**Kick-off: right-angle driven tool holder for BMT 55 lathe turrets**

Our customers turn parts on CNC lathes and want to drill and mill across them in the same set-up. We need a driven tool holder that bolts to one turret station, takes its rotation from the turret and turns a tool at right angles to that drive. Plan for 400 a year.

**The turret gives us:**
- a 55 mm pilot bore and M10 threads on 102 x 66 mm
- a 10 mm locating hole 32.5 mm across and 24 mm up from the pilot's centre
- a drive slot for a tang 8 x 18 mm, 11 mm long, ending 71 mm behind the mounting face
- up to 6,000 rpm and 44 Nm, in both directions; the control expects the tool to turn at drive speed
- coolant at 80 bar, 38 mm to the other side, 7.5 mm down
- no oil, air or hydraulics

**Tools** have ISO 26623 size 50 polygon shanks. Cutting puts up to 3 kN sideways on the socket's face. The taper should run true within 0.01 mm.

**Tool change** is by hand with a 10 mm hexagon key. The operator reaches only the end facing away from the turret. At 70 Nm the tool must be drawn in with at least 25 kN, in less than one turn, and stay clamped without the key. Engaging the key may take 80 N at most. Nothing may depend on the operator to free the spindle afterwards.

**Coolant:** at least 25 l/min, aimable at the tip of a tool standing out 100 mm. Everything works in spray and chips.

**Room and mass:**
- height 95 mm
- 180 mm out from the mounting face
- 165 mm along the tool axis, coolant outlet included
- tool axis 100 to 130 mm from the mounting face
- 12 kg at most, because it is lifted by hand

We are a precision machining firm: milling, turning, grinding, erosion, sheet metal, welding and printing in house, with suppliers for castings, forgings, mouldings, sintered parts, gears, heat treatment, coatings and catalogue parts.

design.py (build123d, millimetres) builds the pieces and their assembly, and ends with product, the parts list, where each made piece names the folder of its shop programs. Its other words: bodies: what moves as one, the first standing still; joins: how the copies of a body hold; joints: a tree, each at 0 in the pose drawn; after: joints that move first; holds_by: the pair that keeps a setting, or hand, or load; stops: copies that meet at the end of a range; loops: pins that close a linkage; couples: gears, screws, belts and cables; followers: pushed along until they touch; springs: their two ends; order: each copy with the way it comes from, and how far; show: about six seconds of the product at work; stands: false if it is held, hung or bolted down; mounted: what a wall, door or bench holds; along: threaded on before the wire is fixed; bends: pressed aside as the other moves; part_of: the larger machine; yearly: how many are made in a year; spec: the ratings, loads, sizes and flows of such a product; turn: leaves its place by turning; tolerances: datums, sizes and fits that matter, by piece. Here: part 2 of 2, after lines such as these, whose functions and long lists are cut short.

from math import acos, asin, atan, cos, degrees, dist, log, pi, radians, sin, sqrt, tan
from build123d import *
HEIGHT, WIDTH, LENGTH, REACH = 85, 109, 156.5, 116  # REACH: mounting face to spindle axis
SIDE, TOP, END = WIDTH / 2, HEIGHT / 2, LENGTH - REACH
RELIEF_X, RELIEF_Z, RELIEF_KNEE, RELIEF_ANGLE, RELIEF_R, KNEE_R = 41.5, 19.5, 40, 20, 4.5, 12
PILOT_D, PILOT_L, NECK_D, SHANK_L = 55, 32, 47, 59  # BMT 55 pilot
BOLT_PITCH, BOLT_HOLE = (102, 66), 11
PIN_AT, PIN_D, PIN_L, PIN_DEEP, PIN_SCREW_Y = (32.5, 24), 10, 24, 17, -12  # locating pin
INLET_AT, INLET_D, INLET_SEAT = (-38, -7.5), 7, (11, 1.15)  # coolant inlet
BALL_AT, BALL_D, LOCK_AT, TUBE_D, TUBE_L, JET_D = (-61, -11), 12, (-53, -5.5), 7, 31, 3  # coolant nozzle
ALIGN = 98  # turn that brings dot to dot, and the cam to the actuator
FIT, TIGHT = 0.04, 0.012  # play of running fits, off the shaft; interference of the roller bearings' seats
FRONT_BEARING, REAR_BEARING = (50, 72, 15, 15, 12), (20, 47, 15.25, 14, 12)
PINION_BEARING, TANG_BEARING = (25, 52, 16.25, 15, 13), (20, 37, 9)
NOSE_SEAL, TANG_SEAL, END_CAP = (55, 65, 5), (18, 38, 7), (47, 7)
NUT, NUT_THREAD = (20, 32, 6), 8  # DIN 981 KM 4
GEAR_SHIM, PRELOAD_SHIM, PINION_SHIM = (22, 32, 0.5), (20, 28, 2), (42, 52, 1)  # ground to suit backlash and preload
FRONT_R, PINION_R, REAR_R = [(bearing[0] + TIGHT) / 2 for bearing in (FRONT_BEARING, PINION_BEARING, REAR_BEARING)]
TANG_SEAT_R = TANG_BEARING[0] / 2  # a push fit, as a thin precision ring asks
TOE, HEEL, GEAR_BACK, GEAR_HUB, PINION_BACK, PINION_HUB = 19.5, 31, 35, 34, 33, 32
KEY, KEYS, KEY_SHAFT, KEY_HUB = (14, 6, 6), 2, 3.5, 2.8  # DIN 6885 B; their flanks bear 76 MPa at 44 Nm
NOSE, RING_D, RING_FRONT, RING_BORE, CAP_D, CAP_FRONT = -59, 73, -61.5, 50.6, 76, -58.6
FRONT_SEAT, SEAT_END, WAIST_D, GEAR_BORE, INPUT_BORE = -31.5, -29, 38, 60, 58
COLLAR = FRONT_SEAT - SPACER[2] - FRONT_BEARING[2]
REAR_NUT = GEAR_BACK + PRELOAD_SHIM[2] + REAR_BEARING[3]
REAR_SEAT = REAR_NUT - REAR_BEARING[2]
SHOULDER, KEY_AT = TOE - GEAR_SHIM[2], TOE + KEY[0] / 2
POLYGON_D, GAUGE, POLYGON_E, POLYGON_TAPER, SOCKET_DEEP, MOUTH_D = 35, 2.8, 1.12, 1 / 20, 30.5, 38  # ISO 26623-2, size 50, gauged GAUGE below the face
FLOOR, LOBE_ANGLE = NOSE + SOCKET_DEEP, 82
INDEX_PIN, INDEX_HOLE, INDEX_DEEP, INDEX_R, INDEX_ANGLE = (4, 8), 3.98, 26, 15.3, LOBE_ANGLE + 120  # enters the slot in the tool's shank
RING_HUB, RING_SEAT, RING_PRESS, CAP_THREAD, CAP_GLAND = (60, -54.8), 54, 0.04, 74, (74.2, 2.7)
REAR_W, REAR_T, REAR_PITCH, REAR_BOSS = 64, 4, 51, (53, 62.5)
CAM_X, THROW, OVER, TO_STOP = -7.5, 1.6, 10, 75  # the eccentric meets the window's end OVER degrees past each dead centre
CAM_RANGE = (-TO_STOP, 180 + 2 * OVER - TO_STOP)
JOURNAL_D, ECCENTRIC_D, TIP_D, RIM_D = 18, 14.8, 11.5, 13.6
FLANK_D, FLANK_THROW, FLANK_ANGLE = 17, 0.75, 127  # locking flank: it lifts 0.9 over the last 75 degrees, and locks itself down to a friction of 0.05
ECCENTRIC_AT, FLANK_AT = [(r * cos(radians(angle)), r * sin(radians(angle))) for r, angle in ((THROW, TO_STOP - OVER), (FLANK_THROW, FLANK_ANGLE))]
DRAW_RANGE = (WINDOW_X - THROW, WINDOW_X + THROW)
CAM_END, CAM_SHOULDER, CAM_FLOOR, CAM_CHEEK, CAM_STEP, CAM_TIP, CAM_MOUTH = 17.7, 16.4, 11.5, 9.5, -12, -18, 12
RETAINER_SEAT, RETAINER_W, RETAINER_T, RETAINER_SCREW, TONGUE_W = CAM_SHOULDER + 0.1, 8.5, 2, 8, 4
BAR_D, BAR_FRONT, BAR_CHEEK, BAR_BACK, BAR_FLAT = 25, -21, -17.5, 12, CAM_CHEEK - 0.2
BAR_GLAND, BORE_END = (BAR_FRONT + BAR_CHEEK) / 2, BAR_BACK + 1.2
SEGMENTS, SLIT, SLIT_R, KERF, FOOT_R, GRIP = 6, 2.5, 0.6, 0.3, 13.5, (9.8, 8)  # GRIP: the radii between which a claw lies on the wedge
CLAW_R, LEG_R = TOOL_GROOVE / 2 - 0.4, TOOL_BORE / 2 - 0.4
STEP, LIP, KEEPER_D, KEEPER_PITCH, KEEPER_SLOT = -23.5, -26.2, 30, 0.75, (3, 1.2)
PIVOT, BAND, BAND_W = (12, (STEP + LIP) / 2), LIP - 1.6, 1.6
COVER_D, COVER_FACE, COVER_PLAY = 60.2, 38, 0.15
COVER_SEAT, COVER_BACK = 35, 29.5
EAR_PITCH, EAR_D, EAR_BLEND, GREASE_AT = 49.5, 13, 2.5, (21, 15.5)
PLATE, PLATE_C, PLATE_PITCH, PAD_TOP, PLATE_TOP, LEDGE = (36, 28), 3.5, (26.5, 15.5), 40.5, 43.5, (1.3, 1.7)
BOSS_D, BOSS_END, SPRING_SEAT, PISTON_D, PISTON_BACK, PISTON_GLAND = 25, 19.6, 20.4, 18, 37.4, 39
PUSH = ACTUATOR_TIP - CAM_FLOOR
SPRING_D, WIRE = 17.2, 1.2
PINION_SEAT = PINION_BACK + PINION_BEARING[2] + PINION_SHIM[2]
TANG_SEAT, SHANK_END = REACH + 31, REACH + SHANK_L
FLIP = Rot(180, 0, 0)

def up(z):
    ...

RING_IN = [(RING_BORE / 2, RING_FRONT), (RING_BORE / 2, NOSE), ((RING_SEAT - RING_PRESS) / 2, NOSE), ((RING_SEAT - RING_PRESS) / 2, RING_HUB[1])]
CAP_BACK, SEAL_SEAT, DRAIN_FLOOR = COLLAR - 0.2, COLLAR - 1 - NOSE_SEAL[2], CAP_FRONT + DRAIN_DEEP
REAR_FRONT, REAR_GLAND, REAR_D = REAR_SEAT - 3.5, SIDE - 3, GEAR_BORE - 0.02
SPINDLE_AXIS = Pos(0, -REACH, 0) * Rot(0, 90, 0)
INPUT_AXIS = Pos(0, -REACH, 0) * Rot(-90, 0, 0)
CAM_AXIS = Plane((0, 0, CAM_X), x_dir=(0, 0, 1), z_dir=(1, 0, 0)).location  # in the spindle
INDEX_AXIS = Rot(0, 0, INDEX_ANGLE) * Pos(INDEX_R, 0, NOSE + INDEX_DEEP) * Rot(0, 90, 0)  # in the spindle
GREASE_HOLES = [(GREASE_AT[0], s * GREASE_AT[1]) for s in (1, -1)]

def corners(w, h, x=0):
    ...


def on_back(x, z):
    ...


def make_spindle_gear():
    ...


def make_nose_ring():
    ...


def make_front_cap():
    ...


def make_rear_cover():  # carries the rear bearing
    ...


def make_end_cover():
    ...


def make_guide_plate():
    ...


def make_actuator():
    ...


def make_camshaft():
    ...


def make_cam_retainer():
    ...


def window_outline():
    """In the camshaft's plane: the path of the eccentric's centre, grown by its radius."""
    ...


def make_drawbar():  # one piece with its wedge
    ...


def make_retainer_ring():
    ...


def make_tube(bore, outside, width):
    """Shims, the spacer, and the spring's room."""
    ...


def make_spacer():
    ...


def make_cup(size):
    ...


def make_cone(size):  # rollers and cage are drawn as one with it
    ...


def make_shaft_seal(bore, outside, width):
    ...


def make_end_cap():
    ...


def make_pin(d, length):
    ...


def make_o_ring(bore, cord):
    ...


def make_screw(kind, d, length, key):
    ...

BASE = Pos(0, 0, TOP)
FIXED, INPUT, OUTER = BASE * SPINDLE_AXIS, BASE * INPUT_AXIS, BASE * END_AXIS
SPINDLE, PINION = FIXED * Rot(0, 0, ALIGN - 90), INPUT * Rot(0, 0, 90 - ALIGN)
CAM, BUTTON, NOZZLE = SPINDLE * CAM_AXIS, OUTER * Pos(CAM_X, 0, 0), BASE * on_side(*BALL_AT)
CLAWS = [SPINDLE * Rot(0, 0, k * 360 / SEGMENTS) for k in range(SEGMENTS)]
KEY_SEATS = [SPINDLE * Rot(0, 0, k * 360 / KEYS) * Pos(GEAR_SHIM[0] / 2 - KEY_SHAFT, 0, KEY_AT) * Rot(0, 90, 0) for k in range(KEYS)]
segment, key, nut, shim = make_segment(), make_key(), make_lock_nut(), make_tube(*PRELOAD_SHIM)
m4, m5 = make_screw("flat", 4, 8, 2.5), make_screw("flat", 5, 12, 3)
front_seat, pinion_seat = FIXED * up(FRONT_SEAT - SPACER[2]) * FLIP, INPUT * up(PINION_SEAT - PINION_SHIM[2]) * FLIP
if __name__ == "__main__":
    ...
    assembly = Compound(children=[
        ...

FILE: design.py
        SPINDLE * INDEX_AXIS * make_pin(*INDEX_PIN),  # Orientation pin-1
        FIXED * up(FRONT_SEAT) * FLIP * make_spacer(),  # Spacer-1
        front_seat * make_cup(FRONT_BEARING),  # Front bearing outer ring-1
        front_seat * make_cone(FRONT_BEARING),  # Front bearing inner ring-1
        SPINDLE * up(SHOULDER) * make_tube(*GEAR_SHIM),  # Gear shim-1
        *[place * key for place in KEY_SEATS],  # Key
        SPINDLE * make_spindle_gear(),  # Spindle gear-1
        SPINDLE * up(GEAR_BACK) * shim,  # Preload shim-2
        FIXED * make_rear_cover(),  # Rear cover-1
        FIXED * up(REAR_GLAND) * make_o_ring(57, 1.5),  # Rear O-ring-1
        *[FIXED * Pos(x, y, SIDE + REAR_T) * m5 for x, y in corners(REAR_PITCH, REAR_PITCH)],  # Rear screw
        FIXED * up(REAR_SEAT) * make_cup(REAR_BEARING),  # Rear bearing outer ring-1
        FIXED * up(REAR_SEAT) * make_cone(REAR_BEARING),  # Rear bearing inner ring-1
        SPINDLE * up(REAR_NUT) * nut,  # Lock nut-2
        FIXED * up(REAR_BOSS[1]) * make_end_cap(),  # End cap-1
        FIXED * make_front_cap(),  # Front cap-1
        FIXED * up(CAP_GLAND[1] - 1 - SIDE) * make_o_ring(71.2, 1.5),  # Cap O-ring-1
        FIXED * up(SEAL_SEAT + NOSE_SEAL[2]) * FLIP * make_shaft_seal(*NOSE_SEAL),  # Nose seal-1
        SPINDLE * make_nose_ring(),  # Nose ring-1
        SPINDLE * make_drawbar(),  # Drawbar-1
        SPINDLE * up(BAR_GLAND) * make_o_ring(22, 1.5),  # Drawbar O-ring-1
        *[claw * segment for claw in CLAWS],  # Segment
        SPINDLE * up(BAND) * make_o_ring(18.4, 1.5),  # Segment O-ring-1
        SPINDLE * make_retainer_ring(),  # Retainer ring-1
        CAM * make_camshaft(),  # Camshaft-1
        CAM * up(RETAINER_SEAT) * make_cam_retainer(),  # Cam retainer-1
        CAM * Pos(RETAINER_SCREW - CAM_X, 0, RETAINER_SEAT + RETAINER_T) * make_screw("flat", 3, 6, 2),  # Retainer screw-1
        OUTER * make_end_cover(),  # End cover-1
        OUTER * up(COVER_SEAT - 1.05) * make_o_ring(57, 1.5),  # Cover O-ring-1
        *[OUTER * Pos(x, y, COVER_FACE) * make_screw("button", 6, 10, 4) for x, y in corners(EAR_PITCH, EAR_PITCH)],  # Cover screw
        *[OUTER * Pos(x, y, COVER_FACE) * make_screw("button", 4, 6, 2.5) for x, y in GREASE_HOLES],  # Grease screw
        BUTTON * up(SPRING_SEAT) * make_tube(SPRING_D - 2 * WIRE, SPRING_D, PISTON_BACK - SPRING_SEAT),  # Actuator spring-1
        BUTTON * make_actuator(),  # Actuator-1
        BUTTON * up(PISTON_GLAND) * make_o_ring(15, 1.5),  # Actuator O-ring-1
        OUTER * make_guide_plate(),  # Guide plate-1
        *[BUTTON * Pos(x, y, PLATE_TOP) * m4 for x, y in corners(*PLATE_PITCH)],  # Plate screw
    ])


def at(place, x=0, y=0, z=0):
    return list((place * Pos(x, y, z)).position)


def way(place, x=0, y=0, z=1):
    return list(Vector(at(place, x, y, z)) - place.position)


def made(folder, material, finish, **more):
    return {"folder": folder, "material": material, "finish": finish, **more}


def bought(name, finish="blackened steel", **more):
    return {"bought": name, "finish": finish, **more}


def rubber(name):
    return bought(name, "black rubber", material="rubber FKM")


def thread(male, d, pitch, start, end, place=Pos()):
    return {"threads": [{"male": male, "d": d, "pitch": pitch, "from": at(place, z=start), "to": at(place, z=end)}]}


def seat(point, size, position=0.02, ra=0.4):
    return {"at": point, "size": size, "position": position, "ra": ra}


def put(names, direction, travel=60, **more):
    return {"put": [names] if isinstance(names, str) else names, "from": direction, "travel": travel, **more}


def copies(name, count):
    return [f"{name}-{k + 1}" for k in range(count)]


def rings(name):
    return [f"{name} bearing outer ring-1", f"{name} bearing inner ring-1"]


CASE, ALLOY, TOOL, BLACK, BRIGHT = "case-hardening steel 16MnCr5", "alloy steel 42CrMo4", "tool steel S7", "blackened steel", "ground steel"
BEARINGS = {"Front": "taper roller bearing 32910, 50 x 72 x 15, P5", "Rear": "taper roller bearing 30204, 20 x 47 x 15.25, P5",
            "Pinion": "taper roller bearing 30205, 25 x 52 x 16.25, P5", "Tang": "angular contact bearing 71904, 20 x 37 x 9, 25 deg, P4"}
FRONT, REAR, TURRET, OUTWARD, ABOVE = [-1, 0, 0], [1, 0, 0], [0, 1, 0], [0, -1, 0], [0, 0, 1]

product = {
    "name": "Right-angle driven tool holder, BMT 55, polygon socket 50",
    "yearly": 400,
    "part_of": "CNC lathe turret",
    "stands": False,
    "mounted": [*copies("Mounting screw", 4), "Inlet O-ring-1"],
    "spec": {
        "size": [148, 230.5, HEIGHT], "grams": 10000, "rpm": 6000,
        "mates": [["Housing-1", "BMT 55 holder"], ["Input shaft-1", "BMT 55 drive tang"], ["Spindle-1", "Capto C5 spindle"],
                  ["Input shaft-1", "shaft seat 30205"], ["Housing-1", "housing seat 30205"], ["Rear cover-1", "housing seat 30204"], ["Spindle gear-1", "keyed hub 22"]],
        "work": [{"drive": "drive", "by": "motor", "out": "spindle", "travel": 360, "newtons": 40000, "rated": 44000},  # Nmm: the cut, and what the turret is taken to give
                 {"drive": "cam", "by": "hand", "out": "draw", "travel": 2 * THROW}],
        "loads": [{"joint": "drive", "newton_metres": 40}, {"on": "Spindle-1", "newtons": 3000, "way": TURRET, "at": at(FIXED, z=NOSE)}, {"in": "Nozzle-1", "bar": 80},
                  {"joint": "cam", "newton_metres": 70}, {"joint": "draw", "newtons": 35000}],  # the key's torque, and the pull that it gives on a freshly greased flank
        "flows": [{"of": "coolant", "bar": 80, "in": at(BASE * on_back(*INLET_AT), z=-3), "out": at(NOZZLE, z=TUBE_L - 2), "bore": JET_D}],
    },
    "tolerances": {  # shafts are drawn with their interference or play, and js lies about that size
        "Housing": {"general": "ISO 2768-mK", "datums": [[RELIEF_X, 0, 10], [PILOT_D / 2, 10, 0]], "features": [
            seat([PILOT_D / 2, 10, 0], "h6"), seat(at(on_back(*PIN_AT), z=-5), "H7", 0.03, 0.8),
            seat(at(SPINDLE_AXIS, FRONT_BEARING[1] / 2, 0, FRONT_SEAT - 5), "H6"), seat(at(SPINDLE_AXIS, GEAR_BORE / 2, 0, SIDE - 10), "H6"),
            seat(at(INPUT_AXIS, PINION_BEARING[1] / 2, 0, PINION_SEAT - 5), "H6"), seat(at(INPUT_AXIS, TANG_BEARING[1] / 2, 0, TANG_SEAT + 5), "H6")]},
        "Rear cover": {"general": "ISO 2768-fH", "datums": [[REAR_W / 2 - 1, 0, SIDE], [REAR_D / 2, 0, REAR_SEAT + 5]], "features": [
            seat([REAR_D / 2, 0, REAR_SEAT + 5], "js5", 0.01), seat([REAR_BEARING[1] / 2, 0, REAR_SEAT + 5], "H6", 0.01)]},
        # the polygon is ground to a plug gauge, within 0.004 of its size and 0.005 of the bearing seats, so that taper and face seat together
        "Spindle": {"general": "ISO 2768-fH", "datums": [[MOUTH_D / 2 + 3, 0, NOSE], [FRONT_R, 0, COLLAR + 5]], "features": [
            seat([FRONT_R, 0, COLLAR + 5], "js5", 0.01), seat([0, REAR_R, REAR_SEAT + 5], "js5", 0.01), seat([0, GEAR_SHIM[0] / 2, KEY_AT], "h5", 0.01),
            seat([RING_SEAT / 2, 0, NOSE + 2], "js5", 0.01), seat([0, BAR_D / 2, BAR_FRONT], "H6"),
            seat(at(CAM_AXIS, -JOURNAL_D / 2, 0, CAM_SHOULDER - 2), "H6"), seat(at(CAM_AXIS, -TIP_D / 2, 0, CAM_TIP + 2), "H6")]},
        "Input shaft": {"general": "ISO 2768-fH", "features": [seat([PINION_R, 0, PINION_SEAT - 5], "js5", 0.01), seat([TANG_SEAT_R, 0, TANG_SEAT + 5], "js5", 0.01)]},
        "Spindle gear": {"general": "ISO 2768-fH", "features": [seat([0, GEAR_SHIM[0] / 2, KEY_AT], "H6", 0.01)]},
        "Nose ring": {"general": "ISO 2768-fH", "features": [seat([RING_IN[-1][0], 0, NOSE + 2], "JS6")]},
        # window, wedge and claws are gauged from the spindle's face within 0.1 in all, a ninth of the locking flank's lift
        "Camshaft": {"general": "ISO 2768-fH", "features": [
            seat([(JOURNAL_D - FIT) / 2, 0, CAM_SHOULDER - 2], "js6", 0.01), seat([(TIP_D - FIT) / 2, 0, CAM_TIP + 2], "js6", 0.01), seat(at(Pos(*FLANK_AT) * Rot(0, 0, FLANK_ANGLE - 90), (FLANK_D - FIT) / 2), "js6")]},
        "Drawbar": {"general": "ISO 2768-fH", "features": [seat([0, (BAR_D - FIT) / 2, BAR_BACK - 3], "js6"), seat(at(CAM_AXIS, *(window_outline().edges().sort_by(Axis.X)[-1] @ 0.5)), "JS9", 0.04, 0.8)]},
        "Segment": {"general": "ISO 2768-fH"},
    },
    "pieces": {
        "Housing": made("housing", "alloy steel 34CrNiMo6", BLACK, **thread(False, CAP_THREAD, 1, CAP_GLAND[1] - SIDE, COLLAR, SPINDLE_AXIS)),
        "Spindle": made("spindle", CASE, BRIGHT, **thread(False, KEEPER_D, KEEPER_PITCH, FLOOR, STEP - 1.2)),
        "Spacer": made("spacer", ALLOY, BRIGHT),
        "Input shaft": made("input_shaft", CASE, BRIGHT),
        "Spindle gear": made("spindle_gear", CASE, BRIGHT),
        "Nose ring": made("nose_ring", "stainless steel 420", "polished steel"),
        "Front cap": made("front_cap", ALLOY, BLACK, **thread(True, CAP_THREAD, 1, CAP_GLAND[1] - SIDE, CAP_BACK)),  # with thread lock
        "Rear cover": made("rear_cover", ALLOY, BLACK),
        "End cover": made("end_cover", "steel C45", BLACK),
        "Guide plate": made("guide_plate", "steel C45", BLACK),
        "Actuator": made("actuator", ALLOY, "steel"),
        "Actuator spring": made("actuator_spring", "spring steel", "steel"),
        "Camshaft": made("camshaft", TOOL, "phosphated steel"),
        "Cam retainer": made("cam_retainer", ALLOY, "steel"),
        "Drawbar": made("drawbar", TOOL, BRIGHT),
        "Segment": made("segment", TOOL, "steel"),
        "Retainer ring": made("retainer_ring", ALLOY, "steel", **thread(True, KEEPER_D, KEEPER_PITCH, FLOOR, STEP - 1.4)),  # with thread lock
        "Nozzle": made("nozzle", "stainless steel 303", "polished steel"),
        **{f"{name} bearing {ring} ring": bought(size, BRIGHT, material="bearing steel 100Cr6") for name, size in BEARINGS.items() for ring in ("outer", "inner")},
        "Lock nut": bought("slotted lock nut DIN 981 KM 4, M20 x 1, 32 x 6, with thread lock", material="steel C45", **thread(False, NUT[0], 1, 0, NUT[2])),
        "Pinion shim": bought("shim ring 42 x 52 x 1, steel, DIN 988", "steel"),
        "Gear shim": bought("shim ring 22 x 32 x 0.5, steel, DIN 988", "steel"),
        "Preload shim": bought("shim ring 20 x 28 x 2, steel, DIN 988", "steel"),
        "Key": bought("square-ended parallel key DIN6885 B 6 x 6 x 14, steel C45", "steel"),
        "Locating pin": bought("diamond locating pin 10 x 24, hardened steel", "steel"),
        "Orientation pin": bought("hardened dowel pin 4 m6 x 8, steel, ISO 8734", "steel"),
        "Nose seal": rubber("rotary shaft seal 55 x 65 x 5, FKM case with PTFE lip, for 25 m/s"),  # its lip faces the coolant
        "Tang seal": rubber("rotary shaft seal 18 x 38 x 7, type A, FKM"),
        "End cap": rubber("sealing end cap 47 x 7, rubber-covered steel"),
        "Inlet O-ring": rubber("ORING 8x1.5"),
        "Nozzle O-ring": rubber("ORING 8x1.5"),
        "Rear O-ring": rubber("ORING 57x1.5"),
        "Cap O-ring": rubber("ORING 71x1.5"),
        "Cover O-ring": rubber("ORING 57x1.5"),
        "Segment O-ring": rubber("ORING 16x1.5"),  # stretched over the segments, so that it closes the claws
        "Drawbar O-ring": rubber("ORING 22x1.5"),  # keeps coolant from the cam
        "Actuator O-ring": rubber("ORING 15x1.5"),
        "Mounting screw": bought("ISO4762 M10x35", hosted=True),
        "Pin screw": bought("ISO4026 M6x12"),
        "Coolant plug": bought("taper screw plug DIN906 M8x1, steel, hexagon socket 4", **thread(True, 8, 1, 0, -8)),  # with thread sealant; its taper is drawn straight
        "Nozzle lock screw": bought("countersunk socket screw DIN 7991 M6 x 12, class 12.9", **thread(True, 6, 1, -3.3, -12)),  # with thread lock
        "Rear screw": bought("ISO10642 M5x12"),
        "Retainer screw": bought("ISO10642 M3x6"),  # with thread lock
        "Plate screw": bought("ISO10642 M4x8"),
        "Cover screw": bought("ISO7380 M6x10"),
        "Grease screw": bought("ISO7380 M4x6"),  # with thread sealant
    },
    "bodies": {
        "frame": ["Housing-1"],
        "input": ["Input shaft-1", "Pinion bearing inner ring-1", "Preload shim-1", "Tang bearing inner ring-1", "Lock nut-1"],
        "spindle": ["Spindle-1", "Orientation pin-1", "Front bearing inner ring-1", "Gear shim-1", *copies("Key", KEYS), "Spindle gear-1", "Preload shim-2", "Rear bearing inner ring-1", "Lock nut-2",
                    "Nose ring-1", "Retainer ring-1", "Cam retainer-1", "Retainer screw-1", "Segment O-ring-1"],  # the O-ring rides on the six segments
        "cam": ["Camshaft-1"],
        "drawbar": ["Drawbar-1", "Drawbar O-ring-1"],
        **{f"segment {k + 1}": [f"Segment-{k + 1}"] for k in range(SEGMENTS)},
        "actuator": ["Actuator-1", "Actuator O-ring-1"],
        "nozzle": ["Nozzle-1"],
    },
    "joins": [[a, b, "press"] for a, b in [
        ("Nose ring-1", "Spindle-1"), ("Orientation pin-1", "Spindle-1"), ("Nose seal-1", "Front cap-1"), ("Tang seal-1", "Housing-1"), ("End cap-1", "Rear cover-1"),
        ("Pinion bearing inner ring-1", "Input shaft-1"), ("Rear bearing inner ring-1", "Spindle-1"), ("Front bearing inner ring-1", "Spindle-1")]],
    "joints": [
        {"name": "drive", "type": "hinge", "on": "frame", "moves": "input", "at": at(INPUT, z=PINION_SEAT), "axis": TURRET},
        {"name": "spindle", "type": "hinge", "on": "frame", "moves": "spindle", "at": at(FIXED), "axis": REAR},
        # pushed in, the key turns the cam one to one; let out, it turns freely; the two are listed apart
        {"name": "key", "type": "turn-slide", "on": "frame", "moves": "actuator", "at": at(BUTTON, z=PISTON_GLAND), "axis": OUTWARD, "range": {"slide": [-PUSH, 0], "turn": CAM_RANGE}, "after": {"drive": ALIGN}},
        # with a tool, friction on the locking flank and in the seats holds the cam; empty, the drag of the drawbar's seal does
        {"name": "cam", "type": "hinge", "on": "spindle", "moves": "cam", "at": at(CAM), "axis": way(CAM), "range": CAM_RANGE, "holds_by": ["Camshaft-1", "Drawbar-1"]},
        {"name": "draw", "type": "slide", "on": "spindle", "moves": "drawbar", "at": at(SPINDLE, z=CAM_X), "axis": FRONT, "range": DRAW_RANGE},
        *[{"name": f"claw {k + 1}", "type": "hinge", "on": "spindle", "moves": f"segment {k + 1}", "at": at(claw, PIVOT[0], 0, PIVOT[1]), "axis": way(claw, 0, 1, 0), "range": [-3, 6.8]} for k, claw in enumerate(CLAWS)],
        {"name": "aim", "type": "ball", "on": "frame", "moves": "nozzle", "at": at(NOZZLE), "axis": FRONT, "range": {"tilt": [-30, 0], "lean": [-4, 10]},  # tilted toward the tool
         "holds_by": ["Nozzle-1", "Housing-1"]},  # the lock screw's head presses the ball into its seat
    ],
    "couples": [{"follows": "spindle", "drive": "drive", "ratio": -1, "between": ["Spindle gear-1", "Input shaft-1"]}],
    # the drawbar follows the plain eccentric here; under a tool's pull it lies on the locking flank
    "loops": [{"type": "slot", "between": ["drawbar", "cam"], "at": at(CAM, *ECCENTRIC_AT), "axis": way(CAM), "along": way(CAM, 0, 1, 0)}],
    "followers": [{"joint": f"claw {k + 1}", "between": [f"Segment-{k + 1}", "Drawbar-1"], "toward": 1} for k in range(SEGMENTS)],
    "stops": [{"joint": "cam", "at": angle, "between": ["Camshaft-1", "Drawbar-1"]} for angle in CAM_RANGE]
    + [{"joint": "key.slide", "at": 0, "between": ["Actuator-1", "Guide plate-1"]}, {"joint": "key.slide", "at": -PUSH, "between": ["Actuator-1", "Camshaft-1"]}],
    "bends": [["Segment O-ring-1", name] for name in copies("Segment", SEGMENTS)],
    "springs": [{"copy": "Actuator spring-1", "from": ["frame", at(BUTTON, z=SPRING_SEAT)], "to": ["actuator", at(BUTTON, z=PISTON_BACK)]},
                *[{"copy": "Segment O-ring-1", "from": [f"segment {k + 1}", at(CLAWS[k], LEG_R, 0, BAND)], "to": [f"segment {k + 4}", at(CLAWS[k + 3], LEG_R, 0, BAND)]} for k in range(3)]],
    "order": [
        {"put": ["Housing-1"]},
        put("Coolant plug-1", FRONT),
        {"group": "input", "steps": [{"put": ["Input shaft-1"]}, put(rings("Pinion"), TURRET, 170)]},
        put("Pinion shim-1", OUTWARD, 100), put("@input", OUTWARD, 240),
        put("Preload shim-1", TURRET), put(rings("Tang"), TURRET), put("Lock nut-1", TURRET), put("Tang seal-1", TURRET),
        put("Spindle gear-1", REAR, lead=-300, at=at(FIXED)),  # no thread: it is rolled into mesh along its spiral teeth
        {"group": "spindle", "steps": [
            {"put": ["Spindle-1"]}, put("Orientation pin-1", way(SPINDLE * INDEX_AXIS), 20),
            {"group": "clamp", "steps": [{"put": ["Drawbar-1"]}, put("Drawbar O-ring-1", FRONT), *[put(f"Segment-{k + 1}", way(claw, 1, 0, 0), 20) for k, claw in enumerate(CLAWS)], put("Segment O-ring-1", FRONT)]},
            put("@clamp", FRONT, 80), put("Retainer ring-1", FRONT), put("Camshaft-1", way(CAM)), put("Cam retainer-1", way(CAM)), put("Retainer screw-1", way(CAM)),
            put(rings("Front"), REAR, 120), put("Gear shim-1", REAR), *[put(f"Key-{k + 1}", way(place)) for k, place in enumerate(KEY_SEATS)]]},
        put("Spacer-1", FRONT), put("@spindle", FRONT, 130),
        put("Preload shim-2", REAR),
        {"group": "rear", "steps": [{"put": ["Rear cover-1"]}, put("Rear O-ring-1", FRONT)]},
        put("@rear", REAR), put(copies("Rear screw", 4), REAR), put(rings("Rear"), REAR), put("Lock nut-2", REAR), put("End cap-1", REAR),
        {"group": "cap", "steps": [{"put": ["Front cap-1"]}, put("Nose seal-1", REAR), put("Cap O-ring-1", REAR)]},
        put("@cap", FRONT), put("Nose ring-1", FRONT),
        put("Cover O-ring-1", OUTWARD), put("End cover-1", OUTWARD), put(copies("Cover screw", 4), OUTWARD), put("Actuator spring-1", OUTWARD),
        {"group": "actuator", "steps": [{"put": ["Actuator-1"]}, put("Actuator O-ring-1", OUTWARD)]},
        put("@actuator", OUTWARD), put("Guide plate-1", OUTWARD), put(copies("Plate screw", 4), OUTWARD), put(copies("Grease screw", 2), OUTWARD),
        put("Nozzle O-ring-1", FRONT), put("Nozzle-1", FRONT), put("Nozzle lock screw-1", FRONT),
        put("Locating pin-1", TURRET, 80), put("Pin screw-1", ABOVE), put("Inlet O-ring-1", TURRET, 80),
        *[put(name, [x, 0, z], turn={"at": [x, 0, TOP + 13 * z], "axis": [-z, 0, 0], "angle": 5.2})  # tilted in over the ramp
          for name, (x, z) in zip(copies("Mounting screw", 4), corners(*BOLT_PITCH))],
    ],
    "show": [
        {"move": {"aim.tilt": -30}, "seconds": 0.5},
        {"move": {"drive": 720 + ALIGN}, "seconds": 2},
        {"move": {"key.slide": -PUSH}, "seconds": 0.5},
        {"move": {"key.turn": CAM_RANGE[1], "cam": CAM_RANGE[1]}, "seconds": 1.2},
        {"move": {"key.turn": CAM_RANGE[0], "cam": CAM_RANGE[0]}, "seconds": 1.2},
        {"move": {"key.slide": 0}, "seconds": 0.5},
    ],
}
